**Hand-over after the visit to the rental firm**

The customer rents light robot arms to trade fairs, schools and laboratories. It builds 500 six-joint arms a year, so it needs 3,000 joints a year. It wants a planetary servo joint: motor, planetary gear, angle sensing and drive electronics in one round unit. Hirers stall the arms, lean on them and drive them badly. This is a middle-priced product.

**What it must do**
- Give 10.5 N m continuously at 83 rpm, and 34 N m for a second or two. The usual case is 5.3 kg held on a 200 mm lever.
- Run from 24 V, in the 100 W motor class.
- Bear 1.5 kN across the axis or 1.3 kN along it at the output face, one at a time.
- Turn without end, with at most 15 arcmin of backlash.
- Know its output angle at switch-on, even after being moved by hand.
- Swing by hand with power off, at under 2 N m.
- Weigh 360 g, since each joint carries the next, and fit a space Ø65 × 70 mm, plugs apart.
- Leak no grease, and show plainly which end turns.
- Let the customer's workshop change the electronics without soldering.

**What it meets** (angles seen on the output face, cable side at 0°)
- Fixed link: six M3, 6 deep, on Ø48 at 50° and every 60°; two Ø3 dowels, 4 deep, on the same circle at 155° and 335°.
- Moving link: pilot Ø35 0/−0.03, standing 3 mm ahead of the fixed face; six M3, 6 deep, on Ø26 at 50° and every 60°; three Ø3 dowels, 3 deep, at 20°, 140° and 260°.
- Harness from the side: one XT30 (2+2) plug for power and CAN, two four-pole JST SH plugs for EtherCAT.
- Indoor air at 25 °C. The fixed link is aluminium and sheds about 1 W/K.

---

**What the arm asks of the joint**

Holding 5.3 kg on 200 mm takes 5.3 × 9.81 × 0.2 = 10.4 N m, so the usual case is the continuous rating. At 83 rpm, 10.5 N m is 91 W at the output. With a gear efficiency near 0.9 the motor gives about 100 W.

The Ø48 bolt circle sets the body. Its Ø3 dowel holes reach radius 25.5, and a Ø55 body leaves 2 mm outside them. The room allows Ø65, but the mass does not invite it.

**Two equal gear stages in one ring**

One 36:1 stage with a 12-tooth sun needs a 420-tooth ring, which inside Ø65 means a module near 0.15. Stages of 4:1 and 9:1 need a 96-tooth ring for the second, Ø57.6 at module 0.6, and so a larger, heavier body. Two 4:1 stages are smaller, but the motor would then give 2.25 times the torque at five times the copper loss.

I take two 6:1 stages: suns of 12 teeth, three planets of 24 and one long ring of 60, module 0.6. The motor turns at 83 × 36 = 2,990 rpm and gives 0.29 N m, or 0.94 at peak, before losses. A shift of +0.3 keeps the 12-tooth suns from being undercut.

At 34 N m each output planet pin carries 34 / (3 × 0.0108) = 1,050 N. These pins are held at both ends and run in needle cages. Each first-stage pin carries 175 N, so it can overhang from a 2 mm steel carrier and run in a sintered bush. In bending, the output pins' Ø4 ends see at most 1,050 × 8.5 / (8 × 6.28) = 178 MPa and the overhung pins 175 × 2.3 / 8.9 = 45 MPa; 100Cr6 bears about 400 MPa even unhardened. Each tooth contact at the second sun takes 525 N over a face of 8 mm. With a form factor of 3.2 and a notch factor of 1.5 the root sees 525 / (8 × 0.6) × 3.2 × 1.5 = 525 MPa. Case-hardened 16MnCr5 bears about 860 MPa, or 600 on the planets, whose teeth bend both ways.

**Taking the reaction to the fixed link**

The ring gear pushes back with 34 − 0.94 = 33 N m. Six M3 screws at 0.7 N m clamp about 1.17 kN each. That force reaches the front ring only through the output bearing's outer ring, at a radius of about 20, so at a friction of 0.15 it holds 21 N m, which is too little. Two Ø3 spring pins on Ø48 therefore run from the housing through the ring gear's flange into the front ring. With the motor's own reaction each takes 710 N in the plane toward the front ring, against 3.16 kN there, half its rated double shear.

**One thin bearing for the output**

Two 30 × 42 × 7 ball bearings would add 9 mm to the length and use up the 70 mm. One crossed roller bearing, 30 × 41 × 5, does the work. A 1.5 kN side load at the face acts 7.2 mm from its middle, which makes 1.5 + 2 × 1.5 × 7.2 / 35.5 = 2.1 kN against its 2.5 kN. Front ring and flange each stop 0.1 mm short of bottoming, so their screws squeeze the bearing's rings.

**A motor with its air gap far out**

Torque grows with the square of the gap's radius. An inner rotor in a Ø60 stator would have its gap near radius 17 and need 1.5 times the stack. I put the rotor outside: a Ø42 stator 9.8 long, 22 magnets and a Ø48 steel yoke. The shear in the gap is 0.29 / (2π × 0.0211² × 0.0098) = 10.6 kPa rated and 34 kPa at peak. I estimate 6 V per 1,000 rpm between lines, so rated speed takes 18 of the 24 V.

The rotor runs in two 6 × 13 × 5 ball bearings, preloaded by a wave washer.

**Getting rid of 25 W**

That is my estimate for the winding at rated torque. The skin sheds about 0.015 m² × 12 = 0.18 W/K and would rise 140 K, so the heat has to go into the link. It passes through the stator carrier's 2.5 mm plate, only 1.3 mm thick at the code disc, a spigot with 0.04 play and thermal paste, and the housing wall to the front ring. The MOSFETs press a silicone pad against the rear cover. Thermistors at winding and bridge let the controller turn the current down.

**The output angle without a wire across the joint**

A sensor at the front would need a cable past the ring gear. Instead a Ø2 stainless rod runs from the output's centre cap back through both hollow suns and turns a magnet in front of the rear board. A coded disc on the rotor gives the motor's angle. Nothing limits the rotation.

**Grease in, friction out**

An O-ring between Ø33.4 and Ø36 is squeezed 13% at the output, and the flange's holes off the axis are blind. The centre cap closes the bore on the axis, without a seal of its own. At the motor end a rubbing seal's drag would count 36 times when the arm is swung by hand. There I leave a gap of 0.1 mm round the rotor hub.

**How the pieces are made**

At 3,000 a year the housings are turned and milled from 6061: a casting would still need every seat machined. Flange and output carrier are 7075. All outer aluminium parts are anodised black, except the turning flange, which is red. Twelve shallow grooves run round the housing.

The ring gear is broached in tempered 42CrMo4 and not hardened again, so it stays round. Suns and planets are hobbed, case-hardened and tumbled. The 84,000 laminations a year justify a progressive die. The motor plug is moulded round its pins.

**Boards, cables and service**

Bridge and bus interfaces sit on the rear board, the controller on a second one 4 mm in front of it. Power, CAN and EtherCAT sockets look out of one side window. The winding ends in a five-pin plug onto which the boards push. The workshop undoes two cover screws, four board screws and four standoffs, and pulls both boards off without soldering. The encoders then need calibrating again.

**Order of assembly**

1. Ring gear, spring pins and grease partition go into the housing.
2. Both gear stages enter from the front, greased, then front ring and rim screws, drawn up while the output is turned.
3. The finished motor slides in from the rear and takes four radial screws.
4. Cap and rod, output magnet, boards and cover follow.

**Check against the brief**

- 10.5 N m at 83 rpm, 100 W class, 24 V: to be tested. It is continuous only when bolted to the link. The second sun has little margin against pitting there, so its tooth life must be worked out before release.
- 34 N m: teeth and pins hold by calculation; motor and MOSFET heating are to be tested. A warm unit must turn down sooner: the current rises from 6.1 to 21.5 A, and 25 × (21.5 / 6.1)² = 311 W heats 19 g of copper by 42 K/s, from 110 °C to class F's 155 °C in about 1.1 s. Two seconds are missed there, so the winding must run cooler or get more copper, or the customer must agree to a shorter burst.
- 1.5 kN or 1.3 kN: within the bearing's rating, at worst 2.1 of 2.5 kN, as static limits and no running load. The carrier's 0.8 mm lip that clamps the inner ring is to be tested. Both together make 2.7 kN, which is too much.
- Rough driving: not shown. The shock when a moving arm hits an obstacle has to be worked out for teeth, spring pins and bearing.
- Backlash: to be tested; 13.5 arcmin as drawn. Half the tooth play over the 10.8 mm orbit gives 8.0 in the output stage and 2.4 from the first; the planet bearings add 3.2.
- Endless turning: met. Angle at switch-on: met within one turn; whole turns made with the power off are not counted.
- Swinging by hand under 2 N m: to be tested.
- Size: met, Ø55 × 61.
- Mass: missed. I add up about 394 g, 9% over, and the brake asked for below comes on top. I see no cheap way to save that much, so before release the customer must agree to a heavier joint, or 34 g and the brake's own mass must come out of the design. Ring gear, laminations and main housing are the heaviest, about 122 g together, and thinning them means working out strength, torque and heat again.
- Link faces and harness: met as drawn. The rim screws' heads end flush with the fixed face, so their notches must not come out shallow.
- Grease: to be tested. The unit is not proof against water.
- Marked moving end, and boards without soldering: met.
- Price: not costed.

Holding the arm when the supply is cut: missed. A loaded arm falls. I left the brake out for mass and for swinging by hand, but hirers can't be relied on to support the arm. Before release the rotor must get a brake that holds when the power is off, with a hand release for swinging the arm, and the joint must still fit Ø65 × 70 mm. The usual load asks 10.4 / 36 = 0.29 N m of it at the rotor, and stopping an arm that already falls asks more. The space leaves 9 mm in length and 5 mm all round. Still to be worked out are the brake's kind and place, the release's way out through the housing, the coil's current and heat, and its field at the two encoders. The model has no brake, no hand release and no saving of mass yet.

design.py (build123d, millimetres) builds the pieces and their assembly, and ends with product, the parts list, where each made piece names the folder of its shop programs. Its other words: bodies: what moves as one, the first standing still; joins: how the copies of a body hold; joints: a tree, each at 0 in the pose drawn; couples: gears, screws, belts and cables; cables: drawn only; order: each copy with the way it comes from, and how far; show: about six seconds of the product at work; stands: false if it is held, hung or bolted down; mounted: what a wall, door or bench holds; part_of: the larger machine; in_place: wound, tied or threaded where it sits; carries: the load of its use; yearly: how many are made in a year; spec: the ratings, loads, sizes and flows of such a product; drives: what moves each axis; tools: tool points with their payload. Part 1 of 2:

FILE: design.py
"""Planetary servo joint actuator, 55 x 61, 36:1: outer-rotor motor, two planetary stages, two encoders and the drive.

Every piece is built about its own z axis, which points to the output. A name that ends in _Z is a
station along the actuator, from its rear face. Angles are seen on the output face, from the port side.
"""
import math

from build123d import *


# ---------------------------------------------------------------- outside
BODY_D = 55
BAND_Z, HOUSING_Z, FRONT_Z, FACE_Z, OUTPUT_Z = 12, 14, 55, 58, 61
RIM_CHAMFER = 0.5
SEAM = 0.1  # the seams are open, or their edges broken, by this much
GROOVE_Z, GROOVE_COUNT, GROOVE_PITCH, GROOVE_W, GROOVE_DEPTH = 22.5, 12, 2, 1, 0.5
CLOCK = 20  # the first rim screw, radial screw and output dowel
RADIAL_Z, RADIAL_COUNT, RADIAL_SINK = 16.6, 4, 0.05
RIM_PCD, RIM_COUNT = 49, 6
NOTCH_W, NOTCH_R, NOTCH_CHAMFER = 6.4, 1, 0.3
PILOT_D = 34.98  # output pilot 35 0/-0.03
ROLL = -5

# ---------------------------------------------------------------- mounting faces
FIXED_PCD, OUTPUT_PCD = 48, 26  # six M3, 6 deep, on each
MOUNT_COUNT, MOUNT_DEPTH, MOUNT_ANGLE = 6, 6, CLOCK + 30
DOWEL_D = 3  # 3 +0.03/0
FIXED_DOWEL_DEPTH, FIXED_DOWEL_ANGLE = 4, CLOCK - 45  # two
OUTPUT_DOWEL_DEPTH = 3  # three
CAP_D, CAP_T, CAP_PCD, CAP_ANGLE = 18, 2, 12, 100

# ---------------------------------------------------------------- fits and screws
LEAD, BREAK = 0.3, 0.2  # lead-in chamfer and broken edge
SLIP, BOND, PRESS = 0.02, 0.05, 0.02  # on the diameter, off or on the shaft
TIGHT = 0.03  # on the shaft, where a short press fit alone holds a reversing load
SPIGOT_PLAY, COVER_PLAY, RUNNING, SUNK = 0.04, 0.08, 0.03, 0.1  # play of the housing's spigots (H7/g7), of the cover's pilot and in a plain bush; ends lie so far under a face that something passes
CLAMP_GAP = 0.1  # front ring and flange stand so far short of bottoming, and their screws squeeze the main bearing's rings
RUN_OUT = 0.5  # a drill goes this far past the reamer
M2, M3 = 2, 3
PITCH = {M2: 0.4, M3: 0.5}
CLEARANCE = {M2: 2.4, M3: 3.2}
CAP_HEAD = {M2: (3.8, 1.5), M3: (5.5, 2.5)}  # ISO 4762: head, key
SUNK_HEAD = {M2: (4.48, 1.3), M3: (6.72, 2)}  # ISO 10642: head, key
RIM_SCREW_L, RADIAL_SCREW_L, CARRIER_SCREW_L, CAP_SCREW_L, BOARD_SCREW_L, COVER_SCREW_L = 10, 4, 18, 5, 3, 14  # all set with threadlocker

# ---------------------------------------------------------------- housings
BORE_D, ROOM_D, LIP_D = 52.4, 51.6, 53.2  # seat of the stator carrier, motor room, and seat of the front ring
WEB_Z, WEB_T = 45, 4.8  # the housing's inner flange
WEB_POCKET_PCD, WEB_POCKET_W, WEB_POCKET_ARC, WEB_POCKET_DEPTH = 47.4, 4.4, 14, 3.8
RING_DOWEL_ANGLE, RING_DOWEL_L, RING_DOWEL_IN = CLOCK - 15, 8, 3  # two; length, and depth in the housing
RING_DOWEL_WALL, RING_DOWEL_SLOT = 0.6, 0.36  # ISO 8752: they spring by more than their three holes can disagree
THROAT_D, NECK_D, O_RING = 36, 33.4, (33.5, 1.5)  # the output's seal is squeezed 13 % between the front ring's throat and the flange's neck
FLOOR_T = 1.2
COVER_PCD, COVER_BOSS_D, COVER_SINK_D, COVER_SINK, COVER_FILLET = 49.2, 6, 4.2, 2.2, 2.2
PORT_W, SILL_Z = 16.4, 1.7
LED_AT, LED_HOLE_D = (3, 19), 2

# ---------------------------------------------------------------- gears: (1 + 60 / 12) twice gives 36:1
MODULE, PRESSURE_ANGLE, SHIFT = 0.6, 20, 0.3
# Backlash at sun and ring is 0.05 and 0.04 in the fast stage, which counts a sixth, and 0.02 and 0.03 in the output stage: with the planets' bearings, 13.5 arcmin.
FIRST_SUN_THINNING, FIRST_PLANET_THINNING, SECOND_THINNING, RING_THINNING = 0.03, 0.02, 0.01, 0.02  # the output stage's wheels are sorted into sets
SUN_TEETH, PLANET_TEETH, RING_TEETH, PLANETS = 12, 24, 60, 3
STAGE = 1 + RING_TEETH / SUN_TEETH
ORBIT = MODULE * (SUN_TEETH + PLANET_TEETH) / 2
SUN_D, PLANET_D = MODULE * (SUN_TEETH + 2 + 2 * SHIFT), MODULE * (PLANET_TEETH + 2 - 2 * SHIFT)
RING_D, RING_BORE, RING_RELIEF_D, RING_RELIEF = 40.5, 35, 37.6, 0.6
RING_Z, RING_FLANGE_D, RING_FLANGE_T = 32.4, 53, 1.5
RING_SLOT_W, RING_SCALLOP_D, RING_SCALLOP_PCD = 3.4, 8.4, 51
PARTITION_T, PARTITION_SKIRT, PARTITION_COLLAR_D, PARTITION_GAP = 0.6, 2.5, 12.6, 0.1  # its collar is a gap seal round the rotor's hub
FIRST_FACE, SECOND_FACE, FIRST_PLAY, SECOND_PLAY = 4, 8, 0.2, 0.1  # the planets' width and end play
END_PLAY = 0.25  # of the second sun and first carrier, between thrust bush and pilot bearing
PIN_D, NEEDLE_D, NEEDLES = 5, 1.5, 9
RACE_D = PIN_D + 2 * NEEDLE_D + SLIP / 4  # the second planets' bore, ground to suit pin and needles
PLANET_BUSH, STUB_D = (PIN_D, 8, FIRST_FACE), 4.5  # ISO 2795 bush in the first planets; their pins' end in the carrier
WASHER_D, WASHER_T = 10, 0.2  # DIN 988
PIN_HEAD_D, PIN_HEAD_T = 8, 0.5  # the first pins' head is the thrust face of the bush
PIN_END_D, PIN_IN_FLANGE = 4, 2.3  # both ends of the second pins
FIRST_Z, FIRST_CARRIER_T, ARM_R, WAIST_R = 33.4, 2, 4.8, 16
FIRST_ANGLE = CLOCK + 60  # where the first planets stand
SPLINE_D, SPLINE_BORE, SPLINE_L = 8.1, 6.8, 1.8  # both suns' teeth, shortened, are their splines
SUN_NECK_D, SUN_BORE = 5.8, 2.5
BACK_PLATE_D, BACK_PLATE_BORE, BACK_PLATE_T, CARRIER_GAP = 32, 11, 2, 0.2
CARRIER_D, CARRIER_BORE, POST_BORE, PLANET_ROOM_D, CARRIER_PCD = 34, 11, 18.4, 17, 24
FLANGE_Z, FLANGE_BORE, CARRIER_TAP, CAP_TAP = 52.8, 6.8, 6.1, 3.7
FIRST_GAP = FIRST_FACE + WASHER_T + FIRST_PLAY
SECOND_GAP = SECOND_FACE + 2 * WASHER_T + SECOND_PLAY
FIRST_CARRIER_Z = FIRST_Z + FIRST_GAP
BACK_PLATE_Z = FIRST_CARRIER_Z + FIRST_CARRIER_T + CARRIER_GAP
SECOND_Z = BACK_PLATE_Z + BACK_PLATE_T
SUN_Z = FIRST_CARRIER_Z + FIRST_CARRIER_T - SPLINE_L

# ---------------------------------------------------------------- bearings: bore, outside, width
MAIN_BEARING, MAIN_Z, ROLLER_D = (30, 41, 5), 51.3, 2  # crossed rollers
ROTOR_BEARING, REAR_BEARING_Z, FRONT_BEARING_Z = (6, 13, 5), 18, 24.5  # 686
PILOT_BEARING = (5, 8, 2.5)  # MR85
WAVE_D, WAVE_BORE, WAVE_T, WAVE_H = 12.6, 10, 0.2, 0.8  # 1.18 high when free, 15 N as fitted
CLIP_GROOVE_D, CLIP_GROOVE_W, CLIP_T, CLIP_B, CLIP_LUG = 5.7, 0.8, 0.7, 1.3, 2.7  # DIN 471, 6 x 0.7
SHIM = (6, 8, 0.3)  # keeps the circlip's lugs off the outer ring
CLIP_Z = REAR_BEARING_Z - SHIM[2] - CLIP_T

# ---------------------------------------------------------------- motor: 24 slots, 22 poles, 11 turns of 0.6 wire a tooth
SLOTS, POLES, LAMINATIONS, LAMINATION_T = 24, 22, 28, 0.35
STACK_Z, STATOR_D, STATOR_BORE, STATOR_FLAT, SLOT_ROOT_D = 18.6, 42, 22, 0.5, 26
TOOTH_W, SHOE_T, SLOT_MOUTH = 2.2, 0.7, 1.4
COIL_END, COIL_GAP = 1.6, 0.15  # end turns; room to the next coil and to the iron
COAT_T, COAT_BORE, COAT_D = 0.15, 24.4, 41.2  # epoxy on the stack's slots and ends
AIR_GAP, MAGNET_T, MAGNET_L, MAGNET_ARC = 0.3, 1.5, 10, 13.5
YOKE_D, ROTOR_WEB_Z, ROTOR_WEB_T, ROTOR_RIM_BORE = 48, 30.5, 1, 42.8
ROTOR_HUB_D, ROTOR_COLLAR_D = 11, 10
FINGER_L, POCKET_ARC = 2.5, 13.8  # fingers on the hub space the magnets
SHAFT_Z, TEETH_Z, SHAFT_END_Z = 16.3, 32.9, 37.3
RECESS_Z, PLATE_Z, SPIGOT_Z, SPIGOT_BORE, SHOULDER_D = 13, 15.5, 18.2, 46, 24  # stator carrier
PILOT_RING_H, PILOT_RING_GAP = 1, 12  # it carries the control board, and centres and clocks the cover
STACK_L = LAMINATIONS * LAMINATION_T
MAGNET_Z = STACK_Z + (STACK_L - MAGNET_L) / 2
YOKE_BORE = STATOR_D + 2 * (AIR_GAP + MAGNET_T)
ROTOR_HUB_Z = MAGNET_Z + MAGNET_L

# ---------------------------------------------------------------- encoders
ROD_D, ROD_Z, ROD_END_Z, CAP_HUB_D, CAP_HUB_L = M2, 10.3, 59.5, 5, 2.6
ROD_THREAD = 3.6  # the magnet holder screws on, which sets its gap
BUSH_D, BUSH_L, BUSH_BORE, BUSH_FLANGE_D = 3.5, 2.5, 2.1, 5.5
CODE_DISC, CODE_TRACKS_R = (10, 29, 1.5), 11.24  # 32 and 31 pole pairs, and the middle between these tracks, for the iC-MU
CODE_CHIP_T, CODE_GAP, CODE_ROOM_D, CODE_ROOM_Z = 0.95, 0.4, 30.4, 14.2
CODE_SEAT_D, CODE_SEAT_T, STEM_ROOM_D = 12.4, 0.8, 4.5
DISC_MAGNET, DISC_Z = (6, 2), 8
HOLDER_D, HOLDER_BORE, HOLDER_SEAT, HOLDER_FLOOR, HOLDER_STEM_D, HOLDER_L = 9.4, 7.8, 0.4, 0.8, 3.7, 5.4

# ---------------------------------------------------------------- motor plug: three phases, and the thermistor between two of them
PLUG_PCD, PLUG_ANGLE, PHASE_STEP, NTC_STEP = 42, 180, 24, 7
PLUG_SLOT_W, PLUG_PLAY, PLUG_LIP, PLUG_LIP_T, TAIL_Z = 4, 0.2, 1, 1.4, 17.2
PHASE_CONTACT, NTC_CONTACT = (2, 3, 3), (1, 1.6, 2.5)  # pin, and its socket's outside and length
SOCKET_RIM, SOCKET_PLAY, PIN_WAY_D = 0.4, 0.1, 3
WIRE_D, NTC_WIRE_D, NTC_SIZE, END_TURN_PCD = 0.6, 0.3, (2.4, 1.2), 34

# ---------------------------------------------------------------- boards
DRIVE_D, DRIVE_T, CONTROL_D, CONTROL_T, BOARD_GAP = 51, 1.2, 50, 1, 4
BOARD_PCD, BOARD_ANGLES, BOARD_HOLE_D, BOARD_BOSS_D = 43, (53, 130, 230, 307), 2.2, 5
SPACER_AF, SPACER_STUD, SPACER_TAP = 4, 4, 2.8
BOARD_DOWEL_D, BOARD_DOWEL_L, BOARD_DOWEL_PCD, BOARD_DOWEL_ANGLE, BOARD_DOWEL_HOLE_D = 2, 12, 41, 110, 2.1  # two, which lead both boards onto their plugs
BOARD_CENTRE_D, BOARD_NOTCH_D, BOARD_CORNER, PORT_X = 10.4, 7.2, 1, 25.8  # the control board comes off over the magnet holder
FET_X, FET_SIZE, FET_T, BRIDGE_PITCH = -13.2, 3.3, 1, 8.6
PAD_SIZE, PAD_T, PAD_SQUEEZE, PAD_CORNER = (5, 26), 1.5, 0.4, 1
XT30_SIZE, XT30_LEG_X, XT30_POWER_Y, XT30_SIGNAL_Y = (10, 13.6, 5.2), 12.7, (-4, 1), 4.9  # XT30PW (2+2)
XT30_PIN_D, XT30_LEG_D, XT30_SIGNAL_D, XT30_SIGNAL_PITCH = 2, 1.6, 0.7, 2
XT30_ANCHOR_AT, XT30_ANCHOR_D, XT30_EAR = (22.7, 7.35), 0.7, (2, 3)  # two soldered pins beside the mouth take the plug's pull
SH_SIZE, SH_Y, SH_X = (4.25, 6, 2.95), 3.6, 25  # JST SH, four poles
STACKER_AT = (3.5, 15.5)  # the 40-pole connector between the boards
SEAT_Z = BAND_Z - PILOT_RING_H
CONTROL_Z = SEAT_Z - CONTROL_T
DRIVE_Z = CONTROL_Z - BOARD_GAP - DRIVE_T
PEDESTAL_Z = DRIVE_Z - FET_T - PAD_T + PAD_SQUEEZE


def polar(d, angle):
    return d / 2 * math.cos(math.radians(angle)), d / 2 * math.sin(math.radians(angle))


def circle_of(d, count, start):
    return [polar(d, start + 360 / count * k) for k in range(count)]


RIM_HOLES = circle_of(RIM_PCD, RIM_COUNT, CLOCK)
FIXED_HOLES = circle_of(FIXED_PCD, MOUNT_COUNT, MOUNT_ANGLE)
FIXED_DOWELS = circle_of(FIXED_PCD, 2, FIXED_DOWEL_ANGLE)
RING_DOWELS = circle_of(FIXED_PCD, 2, RING_DOWEL_ANGLE)
OUTPUT_HOLES = circle_of(OUTPUT_PCD, MOUNT_COUNT, MOUNT_ANGLE)
OUTPUT_DOWELS = circle_of(OUTPUT_PCD, 3, CLOCK)
CAP_HOLES = circle_of(CAP_PCD, 2, CAP_ANGLE)
SECOND_PINS = circle_of(2 * ORBIT, PLANETS, CLOCK)
FIRST_PINS = circle_of(2 * ORBIT, PLANETS, FIRST_ANGLE)
CARRIER_HOLES = circle_of(CARRIER_PCD, PLANETS, CLOCK + 60)
COVER_HOLES = circle_of(COVER_PCD, 2, 90)
BOARD_HOLES = [polar(BOARD_PCD, angle) for angle in BOARD_ANGLES]
BOARD_DOWELS = circle_of(BOARD_DOWEL_PCD, 2, BOARD_DOWEL_ANGLE)
PHASES = [polar(PLUG_PCD, PLUG_ANGLE - k * PHASE_STEP) for k in (-1, 0, 1)]
NTC_PINS = [polar(PLUG_PCD, PLUG_ANGLE + (PHASE_STEP + side * NTC_STEP) / 2) for side in (-1, 1)]
BRIDGES = [k * BRIDGE_PITCH for k in (-1, 0, 1)]
FETS = [(FET_X, y + side * BRIDGE_PITCH / 4) for y in BRIDGES for side in (-1, 1)]
XT30_ANCHORS = [(XT30_ANCHOR_AT[0], side * XT30_ANCHOR_AT[1]) for side in (-1, 1)]
XT30_POWER_LEGS = [(XT30_LEG_X, y) for y in XT30_POWER_Y]
XT30_SIGNAL_LEGS = [(XT30_LEG_X + side * XT30_SIGNAL_PITCH / 2, XT30_SIGNAL_Y) for side in (-1, 1)]
RADIAL_ANGLES = [CLOCK + 360 / RADIAL_COUNT * k for k in range(RADIAL_COUNT)]
UP = (Align.CENTER, Align.CENTER, Align.MIN)
DOWN = (Align.CENTER, Align.CENTER, Align.MAX)


# ================================================================ half sections and tooth forms
def contour(origin, *corners):
    """A closed half section as (radius, z), from corners (diameter, station[, chamfer]); z = 0 lies at the station origin."""
    points, out = [Vector(c[0] / 2, c[1] - origin) for c in corners], []
    for k, corner in enumerate(corners):
        here, neighbours = points[k], (points[k - 1], points[(k + 1) % len(points)])
        out += [here + (n - here).normalized() * corner[2] for n in neighbours] if len(corner) > 2 else [here]
    return [(round(p.X, 4), round(p.Y, 4)) for p in out]


def half_section(points):
    with BuildSketch(Plane.XZ) as sketch:
        with BuildLine():
            Polyline(*points, close=True)
        make_face()
    return sketch.sketch


def flank(teeth, shift, thinning, low, high, steps=4):
    """(radius, half the tooth's angle) along an involute flank, between two radii."""
    alpha = math.radians(PRESSURE_ANGLE)
    base = MODULE * teeth / 2 * math.cos(alpha)
    at_base = (math.pi / 2 + 2 * shift * math.tan(alpha) - thinning / MODULE) / teeth + math.tan(alpha) - alpha
    first, last = (math.sqrt(max((r / base) ** 2 - 1, 0.01)) for r in (low, high))
    rolls = [first + (last - first) * k / steps for k in range(steps + 1)]
    return [(base * math.hypot(1, t), math.degrees(at_base - t + math.atan(t))) for t in rolls]


def toothed(teeth, side, root_d):
    """A wheel's outline with a tooth on +x, from one flank; the gaps are rounded down to root_d."""
    step = 360 / teeth
    rising, falling = [polar(2 * r, -half) for r, half in side], [polar(2 * r, half) for r, half in side[::-1]]
    with BuildLine(mode=Mode.PRIVATE) as tooth:
        for k in range(0, len(side) - 2, 2):
            ThreePointArc(*rising[k:k + 3])
            ThreePointArc(*falling[k:k + 3])
        ThreePointArc(rising[-1], (side[-1][0], 0), falling[0])
        ThreePointArc(falling[-1], polar(root_d, step / 2), polar(2 * side[0][0], step - side[0][1]))
    return Face(Wire([edge.rotate(Axis.Z, step * k) for k in range(teeth) for edge in tooth.edges()]))


def hobbed_gaps(teeth, shift, thinning):
    """What the hob takes out of a blank."""
    root, tip = MODULE * (teeth - 2.5 + 2 * shift), MODULE * (teeth + 2 + 2 * shift)
    with BuildSketch() as sketch:
        Circle(tip / 2 + MODULE)
        add(toothed(teeth, flank(teeth, shift, thinning, root / 2 + MODULE / 2, tip / 2 + MODULE / 10), root), mode=Mode.SUBTRACT)
    return sketch.sketch


RING_FLANK = flank(RING_TEETH, -SHIFT, -RING_THINNING, RING_BORE / 2 - 0.1, MODULE * (RING_TEETH / 2 + 1.25 - SHIFT), 2)  # of a gap
SPLINE_FLANK = flank(SUN_TEETH, SHIFT, SECOND_THINNING, SPLINE_BORE / 2 - 0.1, SPLINE_D / 2, 2)


def spline():
    """What the broach takes out, for a sun's shortened teeth."""
    return toothed(SUN_TEETH, SPLINE_FLANK, SPLINE_BORE - LEAD)


def radial(angle, radius, z):
    """A place on the wall, with its z axis pointing outward."""
    return Rot(0, 0, angle) * Pos(radius, 0, z) * Rot(0, 90, 0)


def holes(places, d, start, depth, lead=0):
    """Round holes that run from z = start, toward +z if depth is positive; lead chamfers their mouths."""
    with BuildPart() as cutter:
        with Locations(*[Pos(x, y, start) * Rot(0 if depth > 0 else 180, 0, 0) for x, y in places]):
            Cylinder(d / 2, abs(depth), align=UP)
            if lead:
                Cone(d / 2 + lead, d / 2, lead, align=UP)
    return cutter.part


def countersink(size):
    """The seat of an ISO 10642 head whose top lies at z = 0."""
    head, hole = SUNK_HEAD[size][0], CLEARANCE[size]
    with BuildPart() as cutter:
        revolve(half_section(contour(0, (0, -size), (hole, -size), (hole, (hole - head) / 2), (head + 1, 0.5), (0, 0.5))), axis=Axis.Z)
    return cutter.part


# ================================================================ housings
WEB_TOP_Z = WEB_Z + WEB_T
LIP_Z = FRONT_Z - SEAM - CLAMP_GAP
HOUSING = contour(HOUSING_Z, (BODY_D, HOUSING_Z, SEAM), (BODY_D, LIP_Z, SEAM), (LIP_D, LIP_Z, LEAD), (LIP_D, WEB_TOP_Z), (RING_D, WEB_TOP_Z, RIM_CHAMFER), (RING_D, WEB_Z, LEAD),
                  (ROOM_D, WEB_Z), (ROOM_D, SPIGOT_Z + 1), (BORE_D, SPIGOT_Z + LEAD), (BORE_D, HOUSING_Z, LEAD))
GROOVES = [GROOVE_Z - HOUSING_Z + GROOVE_PITCH * k for k in range(GROOVE_COUNT)]


def web_pockets():
    with BuildSketch() as sketch:
        for k in range(MOUNT_COUNT):
            with BuildLine(mode=Mode.PRIVATE) as path:
                CenterArc((0, 0), WEB_POCKET_PCD / 2, MOUNT_ANGLE + 360 / MOUNT_COUNT * k - WEB_POCKET_ARC * 0.75, WEB_POCKET_ARC)
            SlotArc(path.wire(), WEB_POCKET_W)
    return sketch.sketch


def make_main_housing():
    web_top = WEB_TOP_Z - HOUSING_Z
    with BuildPart() as housing:
        revolve(half_section(HOUSING), axis=Axis.Z)
        with BuildSketch(Plane.XZ):  # square grooves with broken edges
            with Locations(*[(BODY_D / 2, z + GROOVE_W / 2) for z in GROOVES]):
                Rectangle(2 * GROOVE_DEPTH, GROOVE_W)
                Trapezoid(GROOVE_W + 4 * SEAM, 2 * SEAM, 45, rotation=90)
        revolve(axis=Axis.Z, mode=Mode.SUBTRACT)
        with Locations(*[radial(angle, BODY_D / 2 - RADIAL_SINK, RADIAL_Z - HOUSING_Z) for angle in RADIAL_ANGLES]):
            add(countersink(M2), mode=Mode.SUBTRACT)
        add(holes(RIM_HOLES, M3, web_top, -WEB_T), mode=Mode.SUBTRACT)
        add(holes(RING_DOWELS, DOWEL_D, web_top, -RING_DOWEL_IN, LEAD), mode=Mode.SUBTRACT)
        extrude(web_pockets().moved(Pos(0, 0, web_top)), amount=-WEB_POCKET_DEPTH, mode=Mode.SUBTRACT)  # for lightness
    return housing.part


FRONT_RING_Z, MAIN_END_Z = MAIN_Z + CLAMP_GAP, MAIN_Z + MAIN_BEARING[2]
RING_DOWEL_Z = WEB_TOP_Z - RING_DOWEL_IN
RING_DOWEL_ROOM = RING_DOWEL_Z + RING_DOWEL_L + RUN_OUT - FRONT_RING_Z
FRONT_RING = contour(FRONT_RING_Z, (LIP_D - SPIGOT_PLAY, FRONT_RING_Z, LEAD), (LIP_D - SPIGOT_PLAY, FRONT_Z), (BODY_D, FRONT_Z, SEAM), (BODY_D, FACE_Z, RIM_CHAMFER), (THROAT_D, FACE_Z, LEAD),
                     (THROAT_D, MAIN_END_Z, LEAD), (MAIN_BEARING[1] + SLIP, MAIN_END_Z), (MAIN_BEARING[1] + SLIP, FRONT_RING_Z, LEAD))


def notched_rim():
    """The rim with its six pockets for the screws, whose mouths are rounded."""
    with BuildSketch() as rim:
        Circle(BODY_D / 2)
        with PolarLocations(RIM_PCD / 2 + NOTCH_W / 2, RIM_COUNT, CLOCK):
            SlotCenterToCenter(NOTCH_W, NOTCH_W, mode=Mode.SUBTRACT)
        fillet([v for v in rim.vertices() if math.hypot(v.X, v.Y) > BODY_D / 2 - SEAM and abs(v.Y) > SEAM], NOTCH_R)
    return rim.sketch


def make_front_ring():
    floor, top = FRONT_Z - FRONT_RING_Z, FACE_Z - FRONT_RING_Z
    with BuildPart() as ring:
        extrude(notched_rim().moved(Pos(0, 0, floor)), amount=top - floor)
        chamfer(ring.edges().group_by(Axis.Z)[-1], NOTCH_CHAMFER)
        Cylinder(LIP_D / 2, floor, align=UP)
        revolve(half_section(FRONT_RING), axis=Axis.Z, mode=Mode.INTERSECT)
        add(holes(RIM_HOLES, CLEARANCE[M3], 0, top), mode=Mode.SUBTRACT)  # the screws only clamp: dowels take the torque, and the housing's lip backs the thin wall
        add(holes(FIXED_HOLES, M3, 0, top), mode=Mode.SUBTRACT)  # six M3 on 48 for the fixed link; they also jack the ring off
        add(holes(FIXED_DOWELS, DOWEL_D, top, -FIXED_DOWEL_DEPTH - RUN_OUT), mode=Mode.SUBTRACT)
        add(holes(RING_DOWELS, DOWEL_D, 0, RING_DOWEL_ROOM, LEAD), mode=Mode.SUBTRACT)
    return ring.part


HUB_END_Z = FRONT_BEARING_Z + ROTOR_BEARING[2]
WAVE_Z = REAR_BEARING_Z + ROTOR_BEARING[2]
ROTOR_SEAT_D = ROTOR_BEARING[1] + SLIP
RECESS_BORE = BOARD_PCD - BOARD_BOSS_D - 1  # as turned; the rest of the recess is milled
STATOR_CARRIER = contour(BAND_Z, (RECESS_BORE, SEAT_Z), (BORE_D - COVER_PLAY, SEAT_Z, LEAD), (BORE_D - COVER_PLAY, BAND_Z), (BODY_D, BAND_Z, SEAM),
                         (BODY_D, HOUSING_Z, SEAM), (BORE_D - SPIGOT_PLAY, HOUSING_Z), (BORE_D - SPIGOT_PLAY, SPIGOT_Z, LEAD), (SHOULDER_D, SPIGOT_Z), (SHOULDER_D, STACK_Z),
                         (STATOR_BORE - BOND, STACK_Z), (STATOR_BORE - BOND, HUB_END_Z, RIM_CHAMFER), (ROTOR_SEAT_D, HUB_END_Z, LEAD), (ROTOR_SEAT_D, FRONT_BEARING_Z),
                         (WAVE_BORE, FRONT_BEARING_Z), (WAVE_BORE, WAVE_Z + WAVE_H), (ROTOR_SEAT_D, WAVE_Z + WAVE_H), (ROTOR_SEAT_D, CODE_ROOM_Z, LEAD),
                         (CODE_ROOM_D, CODE_ROOM_Z), (CODE_ROOM_D, RECESS_Z), (RECESS_BORE, RECESS_Z))


def plug_arc(width):
    """An arc with round ends that takes in the motor plug's pins."""
    with BuildSketch() as sketch:
        with BuildLine(mode=Mode.PRIVATE) as path:
            CenterArc((0, 0), PLUG_PCD / 2, PLUG_ANGLE - PHASE_STEP, 2 * PHASE_STEP)
        SlotArc(path.wire(), width)
    return sketch.sketch


def bossed(bore, places, boss_d):
    """A round room with bosses blended into its wall."""
    with BuildSketch() as sketch:
        Circle(bore / 2)
        with Locations(*places):
            Circle(boss_d / 2, mode=Mode.SUBTRACT)
        fillet([v for v in sketch.vertices() if math.hypot(v.X, v.Y) > bore / 2 - 0.01 and abs(v.Y) > 1], COVER_FILLET)
    return sketch.sketch


def make_stator_carrier():
    recess, plate, spigot, stack, end = (z - BAND_Z for z in (RECESS_Z, PLATE_Z, SPIGOT_Z, STACK_Z, HUB_END_Z))
    with BuildPart() as carrier:
        revolve(half_section(STATOR_CARRIER), axis=Axis.Z)
        with BuildSketch(Plane.XY.offset(plate)):  # room for the end turns and their links
            Circle(SPIGOT_BORE / 2)
            Circle(SHOULDER_D / 2, mode=Mode.SUBTRACT)
        extrude(amount=spigot - plate, mode=Mode.SUBTRACT)
        extrude(bossed(SPIGOT_BORE, BOARD_HOLES, BOARD_BOSS_D).moved(Pos(0, 0, recess)), amount=SEAT_Z - RECESS_Z, mode=Mode.SUBTRACT)
        with BuildSketch():  # the pilot ring is open at the cover's bosses and at the port
            Rectangle(PILOT_RING_GAP, BODY_D + 1)
            Rectangle(BODY_D, PORT_W, align=(Align.MIN, Align.CENTER))
        extrude(amount=-PILOT_RING_H, mode=Mode.SUBTRACT)
        with Locations((STATOR_BORE / 2 - STATOR_FLAT - BOND / 2, 0, stack)):  # the flat keys the laminations
            Box(STATOR_BORE, STATOR_BORE, end - stack, align=(Align.MIN, Align.CENTER, Align.MIN), mode=Mode.SUBTRACT)
        extrude(plug_arc(PLUG_SLOT_W), amount=plate, dir=(0, 0, 1), mode=Mode.SUBTRACT)
        add(holes(COVER_HOLES, M2, 0, spigot), mode=Mode.SUBTRACT)
        add(holes(BOARD_HOLES, M2, plate, SEAT_Z - PLATE_Z), mode=Mode.SUBTRACT)
        add(holes(BOARD_DOWELS, BOARD_DOWEL_D, recess, plate - recess, LEAD), mode=Mode.SUBTRACT)
        with Locations(*[radial(angle, BORE_D / 2, RADIAL_Z - BAND_Z) for angle in RADIAL_ANGLES]):
            Cylinder(M2 / 2, (BORE_D - SPIGOT_BORE) / 2 + 1, align=DOWN, mode=Mode.SUBTRACT)
    return carrier.part


COVER_ROUGH_BORE = COVER_PCD - COVER_BOSS_D - 1  # as turned; the rest of the room is milled
REAR_COVER = contour(0, (0, 0), (BODY_D, 0, RIM_CHAMFER), (BODY_D, BAND_Z, BREAK), (COVER_ROUGH_BORE, BAND_Z), (COVER_ROUGH_BORE, PEDESTAL_Z), (0, PEDESTAL_Z))


def pad_outline():
    with BuildSketch() as sketch:
        RectangleRounded(*PAD_SIZE, PAD_CORNER)
    return sketch.sketch


def make_rear_cover():
    with BuildPart() as cover:
        revolve(half_section(REAR_COVER), axis=Axis.Z)
        extrude(bossed(BORE_D, COVER_HOLES, COVER_BOSS_D).moved(Pos(0, 0, FLOOR_T)), amount=BAND_Z, mode=Mode.SUBTRACT)
        extrude(pad_outline().moved(Pos(FET_X, 0, FLOOR_T)), amount=PEDESTAL_Z - FLOOR_T)  # takes the MOSFETs' heat
        with Locations((0, 0, SILL_Z)):  # the port window
            Box(BODY_D, PORT_W, BAND_Z, align=(Align.MIN, Align.CENTER, Align.MIN), mode=Mode.SUBTRACT)
        add(holes(COVER_HOLES, CLEARANCE[M2], 0, BAND_Z), mode=Mode.SUBTRACT)
        add(holes(COVER_HOLES, COVER_SINK_D, 0, COVER_SINK), mode=Mode.SUBTRACT)
        add(holes([LED_AT], LED_HOLE_D, 0, FLOOR_T), mode=Mode.SUBTRACT)
    return cover.part


# ================================================================ output
CAP_Z = OUTPUT_Z - CAP_T
MAIN_SEAT_D = MAIN_BEARING[0] - SLIP
OUTPUT_FLANGE = contour(FLANGE_Z, (MAIN_SEAT_D, FLANGE_Z, LEAD), (MAIN_SEAT_D, MAIN_END_Z), (NECK_D, MAIN_END_Z, BREAK), (NECK_D, FACE_Z), (PILOT_D, FACE_Z, SEAM),
                        (PILOT_D, OUTPUT_Z, LEAD), (CAP_D, OUTPUT_Z, SEAM), (CAP_D, CAP_Z), (FLANGE_BORE, CAP_Z), (FLANGE_BORE, FLANGE_Z + PILOT_BEARING[2]),
                        (PILOT_BEARING[1] + SLIP, FLANGE_Z + PILOT_BEARING[2]), (PILOT_BEARING[1] + SLIP, FLANGE_Z, LEAD))


def blind_taps(places, size, start, depth):
    """Threads, and their core holes a pitch and a half deeper."""
    with BuildPart() as cutter:
        add(holes(places, size, start, depth))
        add(holes(places, size - PITCH[size], start, depth + math.copysign(1.5 * PITCH[size], depth)))
    return cutter.part


def make_output_flange():  # its holes are blind, to keep the grease in
    top = OUTPUT_Z - FLANGE_Z
    with BuildPart() as flange:
        revolve(half_section(OUTPUT_FLANGE), axis=Axis.Z)
        add(blind_taps(OUTPUT_HOLES, M3, top, -MOUNT_DEPTH), mode=Mode.SUBTRACT)  # six M3 on 26 for the moving link
        add(holes(OUTPUT_DOWELS, DOWEL_D, top, -OUTPUT_DOWEL_DEPTH - RUN_OUT), mode=Mode.SUBTRACT)
        add(blind_taps(CAP_HOLES, M2, top - CAP_T, -CAP_TAP), mode=Mode.SUBTRACT)
        add(holes(SECOND_PINS, PIN_END_D, 0, PIN_IN_FLANGE + RUN_OUT, LEAD), mode=Mode.SUBTRACT)  # the planet pins drive the flange
        add(blind_taps(CARRIER_HOLES, M3, 0, CARRIER_TAP), mode=Mode.SUBTRACT)
    return flange.part


def make_output_seal():
    with BuildPart() as seal:
        Torus(sum(O_RING) / 2, O_RING[1] / 2)
    return seal.part


CENTRE_CAP = contour(CAP_Z, (CAP_HUB_D, CAP_Z - CAP_HUB_L, LEAD), (CAP_HUB_D, CAP_Z), (CAP_D - 2 * SLIP, CAP_Z, LEAD), (CAP_D - 2 * SLIP, OUTPUT_Z, SEAM), (0, OUTPUT_Z),
                     (0, ROD_END_Z), (ROD_D + BOND, ROD_END_Z), (ROD_D + BOND, CAP_Z - CAP_HUB_L, LEAD))


def make_centre_cap():
    with BuildPart() as cap:
        revolve(half_section(CENTRE_CAP), axis=Axis.Z)
        with Locations(*[(x, y, CAP_T - RADIAL_SINK) for x, y in CAP_HOLES]):
            add(countersink(M2), mode=Mode.SUBTRACT)
    return cap.part


CHEEK_Z, CARRIER_END_Z = SECOND_Z + SECOND_GAP, FLANGE_Z - CLAMP_GAP
OUTPUT_CARRIER = contour(SECOND_Z, (BACK_PLATE_D, SECOND_Z, BREAK), (BACK_PLATE_D, CHEEK_Z), (CARRIER_D, CHEEK_Z), (CARRIER_D, MAIN_Z), (MAIN_SEAT_D, MAIN_Z),
                         (MAIN_SEAT_D, CARRIER_END_Z, LEAD), (CARRIER_BORE, CARRIER_END_Z, BREAK), (CARRIER_BORE, CHEEK_Z), (POST_BORE, CHEEK_Z), (POST_BORE, SECOND_Z, BREAK))


def make_output_carrier():
    with BuildPart() as carrier:
        revolve(half_section(OUTPUT_CARRIER), axis=Axis.Z)
        add(holes(SECOND_PINS, PLANET_ROOM_D, 0, SECOND_GAP), mode=Mode.SUBTRACT)  # three posts are left, which back the lip that clamps the main bearing
        add(holes(SECOND_PINS, PIN_END_D, SECOND_GAP, CARRIER_END_Z - CHEEK_Z, BREAK), mode=Mode.SUBTRACT)
        add(holes(CARRIER_HOLES, CLEARANCE[M3], 0, CARRIER_END_Z - SECOND_Z), mode=Mode.SUBTRACT)
    return carrier.part


BACK_PLATE = contour(0, (BACK_PLATE_D, 0, BREAK), (BACK_PLATE_D, BACK_PLATE_T, BREAK), (BACK_PLATE_BORE, BACK_PLATE_T, BREAK), (BACK_PLATE_BORE, 0, BREAK))


def make_back_plate():
    with BuildPart() as plate:
        revolve(half_section(BACK_PLATE), axis=Axis.Z)
        add(holes(SECOND_PINS, PIN_END_D, BACK_PLATE_T, -BACK_PLATE_T, LEAD), mode=Mode.SUBTRACT)
        with Locations(*[Pos(x, y, SUNK) * Rot(180, 0, 0) for x, y in CARRIER_HOLES]):
            add(countersink(M3), mode=Mode.SUBTRACT)
    return plate.part


# ================================================================ gears
RING_SEAT_OD = RING_D - SLIP
RING_GEAR = contour(RING_Z, (RING_SEAT_OD, RING_Z, LEAD), (RING_SEAT_OD, WEB_TOP_Z), (RING_FLANGE_D, WEB_TOP_Z, LEAD), (RING_FLANGE_D, MAIN_Z, BREAK), (RING_RELIEF_D, MAIN_Z),
                    (RING_RELIEF_D, MAIN_Z - RING_RELIEF), (RING_BORE, MAIN_Z - RING_RELIEF, LEAD), (RING_BORE, RING_Z, LEAD))
RING_WAIST = (FIRST_CARRIER_Z + RING_RELIEF - RING_Z, SECOND_Z - RING_RELIEF - RING_Z)  # no teeth between the stages


def make_ring_gear():
    length, flange = MAIN_Z - RING_Z, WEB_TOP_Z - RING_Z
    with BuildPart() as ring:
        revolve(half_section(RING_GEAR), axis=Axis.Z)
        add(holes([(0, 0)], RING_RELIEF_D, RING_WAIST[0], RING_WAIST[1] - RING_WAIST[0]), mode=Mode.SUBTRACT)
        with BuildSketch(Plane.XY.offset(flange)):
            with PolarLocations(RIM_PCD / 2 + RING_SLOT_W / 2, RIM_COUNT, CLOCK):
                SlotCenterToCenter(RING_SLOT_W, RING_SLOT_W)
            with PolarLocations(RING_SCALLOP_PCD / 2, MOUNT_COUNT, MOUNT_ANGLE):
                Circle(RING_SCALLOP_D / 2)
        extrude(amount=RING_FLANGE_T, mode=Mode.SUBTRACT)
        add(holes(RING_DOWELS, DOWEL_D, length, -RING_FLANGE_T, LEAD), mode=Mode.SUBTRACT)
        gaps = toothed(RING_TEETH, RING_FLANK, 2 * RING_FLANK[0][0])
        extrude(gaps.rotate(Axis.Z, CLOCK + 180 / RING_TEETH), amount=length, mode=Mode.SUBTRACT)
    return ring.part


PARTITION_BORE, PARTITION_HOLE_D, PARTITION_COLLAR = RING_SEAT_OD + BOND, ROTOR_HUB_D + 2 * PARTITION_GAP, TEETH_Z - RING_Z
PARTITION = contour(0, (PARTITION_HOLE_D, -PARTITION_T, BREAK), (RING_D + 2 * PARTITION_T, -PARTITION_T, LEAD), (RING_D + 2 * PARTITION_T, PARTITION_SKIRT),
                    (PARTITION_BORE, PARTITION_SKIRT, LEAD), (PARTITION_BORE, PARTITION_COLLAR), (PARTITION_HOLE_D, PARTITION_COLLAR))


def make_grease_partition():
    with BuildPart() as partition:
        revolve(half_section(PARTITION), axis=Axis.Z)
        with BuildSketch():  # the collar that is left leads oil from the wall past the gap
            Circle(PARTITION_BORE / 2)
            Circle(PARTITION_COLLAR_D / 2, mode=Mode.SUBTRACT)
        extrude(amount=PARTITION_COLLAR, mode=Mode.SUBTRACT)
    return partition.part


def planet_blank(face, bore):
    return contour(0, (PLANET_D, 0, BREAK), (PLANET_D, face, BREAK), (bore, face, BREAK), (bore, 0, BREAK))


def planet(face, bore, thinning):
    with BuildPart() as wheel:
        revolve(half_section(planet_blank(face, bore)), axis=Axis.Z)
        extrude(hobbed_gaps(PLANET_TEETH, -SHIFT, thinning), amount=face, mode=Mode.SUBTRACT)
    return wheel.part


def make_first_planet():
    return planet(FIRST_FACE, PLANET_BUSH[1], FIRST_PLANET_THINNING)


def make_second_planet():
    return planet(SECOND_FACE, RACE_D, SECOND_THINNING)


SUN_TEETH_END_Z = CHEEK_Z - SECOND_PLAY
SECOND_SUN = contour(SUN_Z, (SPLINE_D + PRESS, SUN_Z, BREAK), (SPLINE_D + PRESS, SUN_Z + SPLINE_L), (SUN_D, SUN_Z + SPLINE_L), (SUN_D, SUN_TEETH_END_Z, LEAD),
                     (SUN_NECK_D, SUN_TEETH_END_Z), (SUN_NECK_D, FLANGE_Z), (PILOT_BEARING[0] - SLIP, FLANGE_Z), (PILOT_BEARING[0] - SLIP, FLANGE_Z + PILOT_BEARING[2], LEAD),
                     (SUN_BORE, FLANGE_Z + PILOT_BEARING[2]), (SUN_BORE, SUN_Z))


def make_second_sun():
    with BuildPart() as sun:
        revolve(half_section(SECOND_SUN), axis=Axis.Z)
        extrude(hobbed_gaps(SUN_TEETH, SHIFT, SECOND_THINNING), amount=SUN_TEETH_END_Z - SUN_Z, mode=Mode.SUBTRACT)
    return sun.part


def first_carrier_outline():
    """Three round arms, with a hollow arc from each to the next."""
    half = math.radians(180 / PLANETS)
    waist = ORBIT * math.cos(half) + math.sqrt((ARM_R + WAIST_R) ** 2 - (ORBIT * math.sin(half)) ** 2)
    pins, centres = [Vector(p) for p in FIRST_PINS], [Vector(p) for p in circle_of(2 * waist, PLANETS, FIRST_ANGLE + 180 / PLANETS)]
    touch = lambda pin, centre: pin + (centre - pin).normalized() * ARM_R
    with BuildSketch() as sketch:
        with BuildLine():
            for k, pin in enumerate(pins):
                ThreePointArc(touch(pin, centres[k - 1]), pin * (1 + ARM_R / ORBIT), touch(pin, centres[k]))
                ThreePointArc(touch(pin, centres[k]), centres[k] * (1 - WAIST_R / waist), touch(pins[(k + 1) % PLANETS], centres[k]))
        make_face()
    return sketch.sketch


def make_first_carrier():
    with BuildPart() as carrier:
        extrude(first_carrier_outline(), amount=FIRST_CARRIER_T, dir=(0, 0, 1))
        add(holes(FIRST_PINS, STUB_D, 0, FIRST_CARRIER_T), mode=Mode.SUBTRACT)
        add(holes([(0, 0)], SPLINE_BORE, 0, FIRST_CARRIER_T), mode=Mode.SUBTRACT)
        extrude(spline().rotate(Axis.Z, CLOCK), amount=FIRST_CARRIER_T, mode=Mode.SUBTRACT)
    return carrier.part


FIRST_PIN_L = FIRST_GAP + FIRST_CARRIER_T - SUNK
JOURNAL_D, STUB_OD = PIN_D - RUNNING, STUB_D + TIGHT
FIRST_PIN = contour(0, (0, -PIN_HEAD_T), (PIN_HEAD_D, -PIN_HEAD_T, BREAK), (PIN_HEAD_D, 0), (JOURNAL_D, 0), (JOURNAL_D, FIRST_GAP),
                    (STUB_OD, FIRST_GAP), (STUB_OD, FIRST_PIN_L, LEAD), (0, FIRST_PIN_L))
PIN_START_Z, RACE_Z, PIN_END_Z = BACK_PLATE_Z + SUNK, SECOND_Z + BOND, FLANGE_Z + PIN_IN_FLANGE
SECOND_PIN = contour(PIN_START_Z, (0, PIN_START_Z), (PIN_END_D - SLIP, PIN_START_Z, LEAD), (PIN_END_D - SLIP, RACE_Z), (PIN_D, RACE_Z, SEAM), (PIN_D, CHEEK_Z), (PIN_END_D + PRESS, CHEEK_Z),
                     (PIN_END_D + PRESS, CARRIER_END_Z), (PIN_END_D - SLIP, CARRIER_END_Z), (PIN_END_D - SLIP, PIN_END_Z, LEAD), (0, PIN_END_Z))


def make_first_pin():  # its shoulder sets the planet's end play
    with BuildPart() as pin:
        revolve(half_section(FIRST_PIN), axis=Axis.Z)
    return pin.part


def make_second_pin():  # pressed into the carrier up to its shoulder; flange and back plate slip over its ends
    with BuildPart() as pin:
        revolve(half_section(SECOND_PIN), axis=Axis.Z)
    return pin.part


# ================================================================ motor
BUSH_SEAT = BUSH_L + RUN_OUT
ROTOR_SHAFT = contour(SHAFT_Z, (ROTOR_BEARING[0], SHAFT_Z, BREAK), (ROTOR_BEARING[0], HUB_END_Z), (SPLINE_D + PRESS, HUB_END_Z, BREAK), (SPLINE_D + PRESS, TEETH_Z), (SUN_D, TEETH_Z),
                      (SUN_D, SHAFT_END_Z, LEAD), (BUSH_D, SHAFT_END_Z), (BUSH_D, SHAFT_END_Z - BUSH_SEAT), (SUN_BORE, SHAFT_END_Z - BUSH_SEAT),
                      (SUN_BORE, SHAFT_Z + BUSH_SEAT), (BUSH_D, SHAFT_Z + BUSH_SEAT), (BUSH_D, SHAFT_Z))


def make_rotor_shaft():  # the first sun is cut on it, and its shortened teeth take the rotor's torque
    with BuildPart() as shaft:
        revolve(half_section(ROTOR_SHAFT), axis=Axis.Z)
        with BuildSketch(Plane.XZ):
            with Locations((CLIP_GROOVE_D / 2, CLIP_Z - SHAFT_Z)):
                Rectangle(1, CLIP_GROOVE_W, align=Align.MIN)
        revolve(axis=Axis.Z, mode=Mode.SUBTRACT)
        extrude(hobbed_gaps(SUN_TEETH, SHIFT, FIRST_SUN_THINNING).moved(Pos(0, 0, HUB_END_Z - SHAFT_Z)), amount=SHAFT_END_Z - HUB_END_Z, mode=Mode.SUBTRACT)
    return shaft.part


FINGER_Z, ROTOR_FACE_Z = ROTOR_HUB_Z - FINGER_L, ROTOR_WEB_Z + ROTOR_WEB_T
ROTOR_HUB = contour(ROTOR_HUB_Z, (YOKE_BORE - BOND, FINGER_Z, LEAD), (YOKE_BORE - BOND, ROTOR_WEB_Z), (YOKE_D, ROTOR_WEB_Z), (YOKE_D, ROTOR_FACE_Z, BREAK),
                    (ROTOR_HUB_D, ROTOR_FACE_Z), (ROTOR_HUB_D, TEETH_Z, BREAK), (SPLINE_BORE, TEETH_Z, LEAD), (SPLINE_BORE, HUB_END_Z),
                    (ROTOR_RIM_BORE, HUB_END_Z), (ROTOR_RIM_BORE, FINGER_Z))


def make_rotor_hub():  # its closed web throws oil off, clear of the winding
    with BuildPart() as hub:
        revolve(half_section(ROTOR_HUB), axis=Axis.Z)
        with BuildSketch():  # room for the end turns; the collar bears on the inner ring alone
            Circle(ROTOR_RIM_BORE / 2)
            Circle(ROTOR_COLLAR_D / 2, mode=Mode.SUBTRACT)
        extrude(amount=ROTOR_WEB_Z - ROTOR_HUB_Z, mode=Mode.SUBTRACT)
        with BuildSketch():  # a pocket for each magnet's end
            with PolarLocations(0, POLES):
                Polygon(*[polar(d, side * POCKET_ARC / 2) for d, side in ((STATOR_D, -1), (YOKE_D, -1), (YOKE_D, 1), (STATOR_D, 1))], align=None)
        extrude(amount=-FINGER_L, mode=Mode.SUBTRACT)
        extrude(spline(), amount=TEETH_Z - ROTOR_HUB_Z, mode=Mode.SUBTRACT)
    return hub.part


ROTOR_YOKE = contour(MAGNET_Z, (YOKE_D, MAGNET_Z, BREAK), (YOKE_D, ROTOR_WEB_Z, BREAK), (YOKE_BORE, ROTOR_WEB_Z, LEAD), (YOKE_BORE, MAGNET_Z, BREAK))


def make_rotor_yoke():
    with BuildPart() as yoke:
        revolve(half_section(ROTOR_YOKE), axis=Axis.Z)
    return yoke.part


def make_rotor_magnet():
    with BuildPart() as magnet:
        with BuildSketch(Plane.XZ.rotated((0, 0, -MAGNET_ARC / 2))):
            with Locations((STATOR_D / 2 + AIR_GAP, 0)):
                Rectangle(MAGNET_T - BOND / 2, MAGNET_L, align=Align.MIN)
        revolve(axis=Axis.Z, revolution_arc=MAGNET_ARC)
    return magnet.part

def stator_slot(coat=0):
    """One slot with its mouth, about +x, between two teeth with parallel sides; coat lines it."""
    with BuildSketch() as sketch:
        Circle(STATOR_D / 2 - SHOE_T - coat)
        Circle(SLOT_ROOT_D / 2 + coat, mode=Mode.SUBTRACT)
        apex = (TOOTH_W / 2 + coat) / math.sin(math.pi / SLOTS)
        Polygon((apex, 0), *[(apex + STATOR_D, side * STATOR_D * math.tan(math.pi / SLOTS)) for side in (-1, 1)], align=None, mode=Mode.INTERSECT)
        fillet(sketch.vertices(), LEAD - coat)
        with Locations((STATOR_D / 2, 0)):
            Rectangle(4 * SHOE_T, SLOT_MOUTH - 2 * coat)
    return sketch.sketch


def stator_bore():
    with BuildSketch() as sketch:
        Circle(STATOR_BORE / 2)
        with Locations((STATOR_BORE / 2 - STATOR_FLAT, 0)):
            Rectangle(STATOR_BORE, STATOR_BORE, align=(Align.MIN, Align.CENTER), mode=Mode.SUBTRACT)
    return sketch.sketch


def slotted(d, bore, slot):
    with BuildSketch() as sketch:
        Circle(d / 2)
        add(bore, mode=Mode.SUBTRACT)
        with PolarLocations(0, SLOTS, 180 / SLOTS):
            add(slot, mode=Mode.SUBTRACT)
    return sketch.sketch


def make_lamination():
    with BuildPart() as lamination:
        extrude(slotted(STATOR_D, stator_bore(), stator_slot()), amount=LAMINATION_T)
    return lamination.part


def make_stator_insulation():
    with BuildSketch() as bare:
        Circle(COAT_BORE / 2)
    with BuildPart() as coat:
        extrude(slotted(COAT_D, bare.sketch, stator_slot(COAT_T)).moved(Pos(0, 0, -COAT_T)), amount=STACK_L + 2 * COAT_T)
        extrude(slotted(STATOR_D, stator_bore(), stator_slot()), amount=STACK_L, mode=Mode.SUBTRACT)
    return coat.part


def make_coil():  # round the tooth on +x
    with BuildPart() as coil:
        for x in (SLOT_ROOT_D / 2 + 3 * COIL_GAP, STATOR_D / 2 - SHOE_T - 3 * COIL_GAP):
            half = x * math.tan(math.pi / SLOTS) - COIL_GAP / 2
            with BuildSketch(Plane.YZ.offset(x)):
                RectangleRounded(2 * half, STACK_L + 2 * COIL_END, 0.7 * half)
        loft()
        Box(2 * STATOR_D, TOOTH_W + 2 * COAT_T, STACK_L + 2 * COAT_T, mode=Mode.SUBTRACT)
    return coil.part


def make_thermistor():
    with BuildPart() as bead:
        Box(NTC_SIZE[0], NTC_SIZE[1], NTC_SIZE[1], align=DOWN)
        fillet(bead.edges(), LEAD)
    return bead.part


PHASE_SOCKET_Z, NTC_SOCKET_Z = DRIVE_Z + DRIVE_T, SEAT_Z


def make_plug_pin(contact, socket_z):
    """It reaches through its socket, its waist holds in the plug, and the wire is soldered to its tail; z = 0 lies on the plug's lip."""
    d, tip, waist = contact[0], socket_z + SOCKET_RIM - contact[2], 0.6 * contact[0]
    with BuildPart() as pin:
        revolve(half_section(contour(RECESS_Z, (0, tip), (d, tip, d / 4), (d, RECESS_Z), (waist, RECESS_Z), (waist, RECESS_Z + 1), (d, RECESS_Z + 1), (d, PLATE_Z),
                                     (waist, PLATE_Z), (waist, TAIL_Z), (0, TAIL_Z))), axis=Axis.Z)
    return pin.part


def plug_pins():
    return [Pos(xy) * make_plug_pin(PHASE_CONTACT, PHASE_SOCKET_Z) for xy in PHASES] + [Pos(xy) * make_plug_pin(NTC_CONTACT, NTC_SOCKET_Z) for xy in NTC_PINS]


def plug_body():
    with BuildPart() as body:
        extrude(plug_arc(PLUG_SLOT_W - PLUG_PLAY).moved(Pos(0, 0, -PLUG_LIP_T)), amount=PLUG_LIP_T + PLATE_Z - RECESS_Z, dir=(0, 0, 1))
        chamfer(body.edges().group_by(Axis.Z)[-1], LEAD)
        with BuildSketch(Plane.XZ.rotated((0, 0, PLUG_ANGLE - PHASE_STEP))):
            with Locations((PLUG_PCD / 2, 0)):
                Rectangle(PLUG_SLOT_W / 2 + PLUG_LIP, PLUG_LIP_T, align=Align.MAX)
        revolve(axis=Axis.Z, revolution_arc=2 * PHASE_STEP)
    return body.part


def make_motor_plug():  # moulded round its five pins; its lip bears on the stator carrier as the boards are pushed on
    body, pins = plug_body(), plug_pins()
    with BuildPart() as plug:
        add(body)
        add(pins, mode=Mode.SUBTRACT)
    return plug.part


# ================================================================ encoders
THRUST_T = SUN_Z - END_PLAY - SHAFT_END_Z
THRUST_BUSH = contour(0, (BUSH_D + PRESS, -BUSH_L, BREAK), (BUSH_D + PRESS, 0), (BUSH_FLANGE_D, 0), (BUSH_FLANGE_D, THRUST_T), (BUSH_BORE, THRUST_T, BREAK), (BUSH_BORE, -BUSH_L))
CODE_Z = SEAT_Z + CODE_CHIP_T + CODE_GAP
CODE_SEAT_Z = CODE_Z + CODE_DISC[2]
MAGNET_BUSH = contour(SHAFT_Z, (CODE_DISC[0] - SLIP, CODE_Z, LEAD), (CODE_DISC[0] - SLIP, CODE_SEAT_Z), (CODE_SEAT_D, CODE_SEAT_Z), (CODE_SEAT_D, CODE_SEAT_Z + CODE_SEAT_T),
                      (ROTOR_BEARING[0], CODE_SEAT_Z + CODE_SEAT_T), (ROTOR_BEARING[0], SHAFT_Z), (BUSH_D + TIGHT, SHAFT_Z), (BUSH_D + TIGHT, SHAFT_Z + BUSH_L, BREAK),
                      (BUSH_BORE, SHAFT_Z + BUSH_L, BREAK), (BUSH_BORE, CODE_SEAT_Z), (STEM_ROOM_D, CODE_SEAT_Z), (STEM_ROOM_D, CODE_Z))
DISC_SEAT_D = DISC_MAGNET[0] + 2 * BOND
MAGNET_HOLDER = contour(0, (HOLDER_D, 0), (HOLDER_D, DISC_MAGNET[1] + HOLDER_FLOOR, BREAK), (HOLDER_STEM_D, DISC_MAGNET[1] + HOLDER_FLOOR), (HOLDER_STEM_D, HOLDER_L),
                        (ROD_D, HOLDER_L), (ROD_D, DISC_MAGNET[1]), (DISC_SEAT_D, DISC_MAGNET[1]), (DISC_SEAT_D, DISC_MAGNET[1] - HOLDER_SEAT),
                        (HOLDER_BORE, DISC_MAGNET[1] - HOLDER_SEAT), (HOLDER_BORE, 0, BREAK))


def make_thrust_bush():  # guides the rod, and the second sun bears on its flange
    with BuildPart() as bush:
        revolve(half_section(THRUST_BUSH), axis=Axis.Z)
    return bush.part


def make_magnet_bush():  # guides the rod and carries the rotor's code disc
    with BuildPart() as bush:
        revolve(half_section(MAGNET_BUSH), axis=Axis.Z)
    return bush.part


def make_magnet_holder():  # an iron cup: 50 mT reach the chip in front of it, and 1 mT the code disc's tracks behind
    with BuildPart() as holder:
        revolve(half_section(MAGNET_HOLDER), axis=Axis.Z)
    return holder.part


def make_encoder_rod():  # brings the output's angle back to the drive board
    with BuildPart() as rod:
        Cylinder(ROD_D / 2, ROD_END_Z - ROD_Z, align=UP)
        chamfer(rod.edges().filter_by(GeomType.CIRCLE), BREAK)
    return rod.part


# ================================================================ boards
def board_outline(d, port):
    """A disc with notches for the cover's bosses; port adds a tongue for the sockets, or takes out room for the power socket."""
    with BuildSketch() as sketch:
        Circle(d / 2)
        with Locations(*COVER_HOLES):
            Circle(BOARD_NOTCH_D / 2, mode=Mode.SUBTRACT)
        fillet([v for v in sketch.vertices() if math.hypot(v.X, v.Y) > d / 2 - 0.01 and abs(v.Y) > 1], 2 * BOARD_CORNER)
        start, end = (0, PORT_X) if port == Mode.ADD else (XT30_LEG_X - XT30_SIGNAL_PITCH, d)
        with Locations((start, 0)):
            RectangleRounded(end - start, PORT_W - 0.6, BOARD_CORNER if port == Mode.SUBTRACT else LEAD, align=(Align.MIN, Align.CENTER), mode=port)
    return sketch.sketch


def make_drive_board():
    with BuildPart() as board:
        extrude(board_outline(DRIVE_D, Mode.ADD), amount=DRIVE_T)
        add(holes(BOARD_HOLES, BOARD_HOLE_D, 0, DRIVE_T), mode=Mode.SUBTRACT)
        add(holes(BOARD_DOWELS, BOARD_DOWEL_HOLE_D, 0, DRIVE_T), mode=Mode.SUBTRACT)
        add(holes(PHASES, PHASE_CONTACT[1] + SOCKET_PLAY, 0, DRIVE_T), mode=Mode.SUBTRACT)
        add(holes(XT30_ANCHORS, XT30_ANCHOR_D + LEAD, 0, DRIVE_T), mode=Mode.SUBTRACT)
        add(holes(XT30_POWER_LEGS, XT30_LEG_D + LEAD, 0, DRIVE_T), mode=Mode.SUBTRACT)
        add(holes(XT30_SIGNAL_LEGS, XT30_SIGNAL_D + LEAD, 0, DRIVE_T), mode=Mode.SUBTRACT)
    return board.part


def make_control_board():
    with BuildPart() as board:
        extrude(board_outline(CONTROL_D, Mode.SUBTRACT), amount=CONTROL_T)
        add(holes(BOARD_HOLES, BOARD_HOLE_D, 0, CONTROL_T), mode=Mode.SUBTRACT)
        add(holes(BOARD_DOWELS, BOARD_DOWEL_HOLE_D, 0, CONTROL_T), mode=Mode.SUBTRACT)
        add(holes(PHASES, PIN_WAY_D, 0, CONTROL_T), mode=Mode.SUBTRACT)
        add(holes([(0, 0)], BOARD_CENTRE_D, 0, CONTROL_T), mode=Mode.SUBTRACT)
        add(holes(NTC_PINS, NTC_CONTACT[1] + SOCKET_PLAY, 0, CONTROL_T), mode=Mode.SUBTRACT)
    return board.part


def make_thermal_pad():
    with BuildPart() as pad:
        extrude(pad_outline(), amount=PAD_T)
    return pad.part


# ================================================================ bought parts
def hex_socket(key, top):
    with BuildSketch(Plane.XY.offset(top)) as sketch:
        RegularPolygon(key / 2, 6, major_radius=False)
    return sketch.sketch
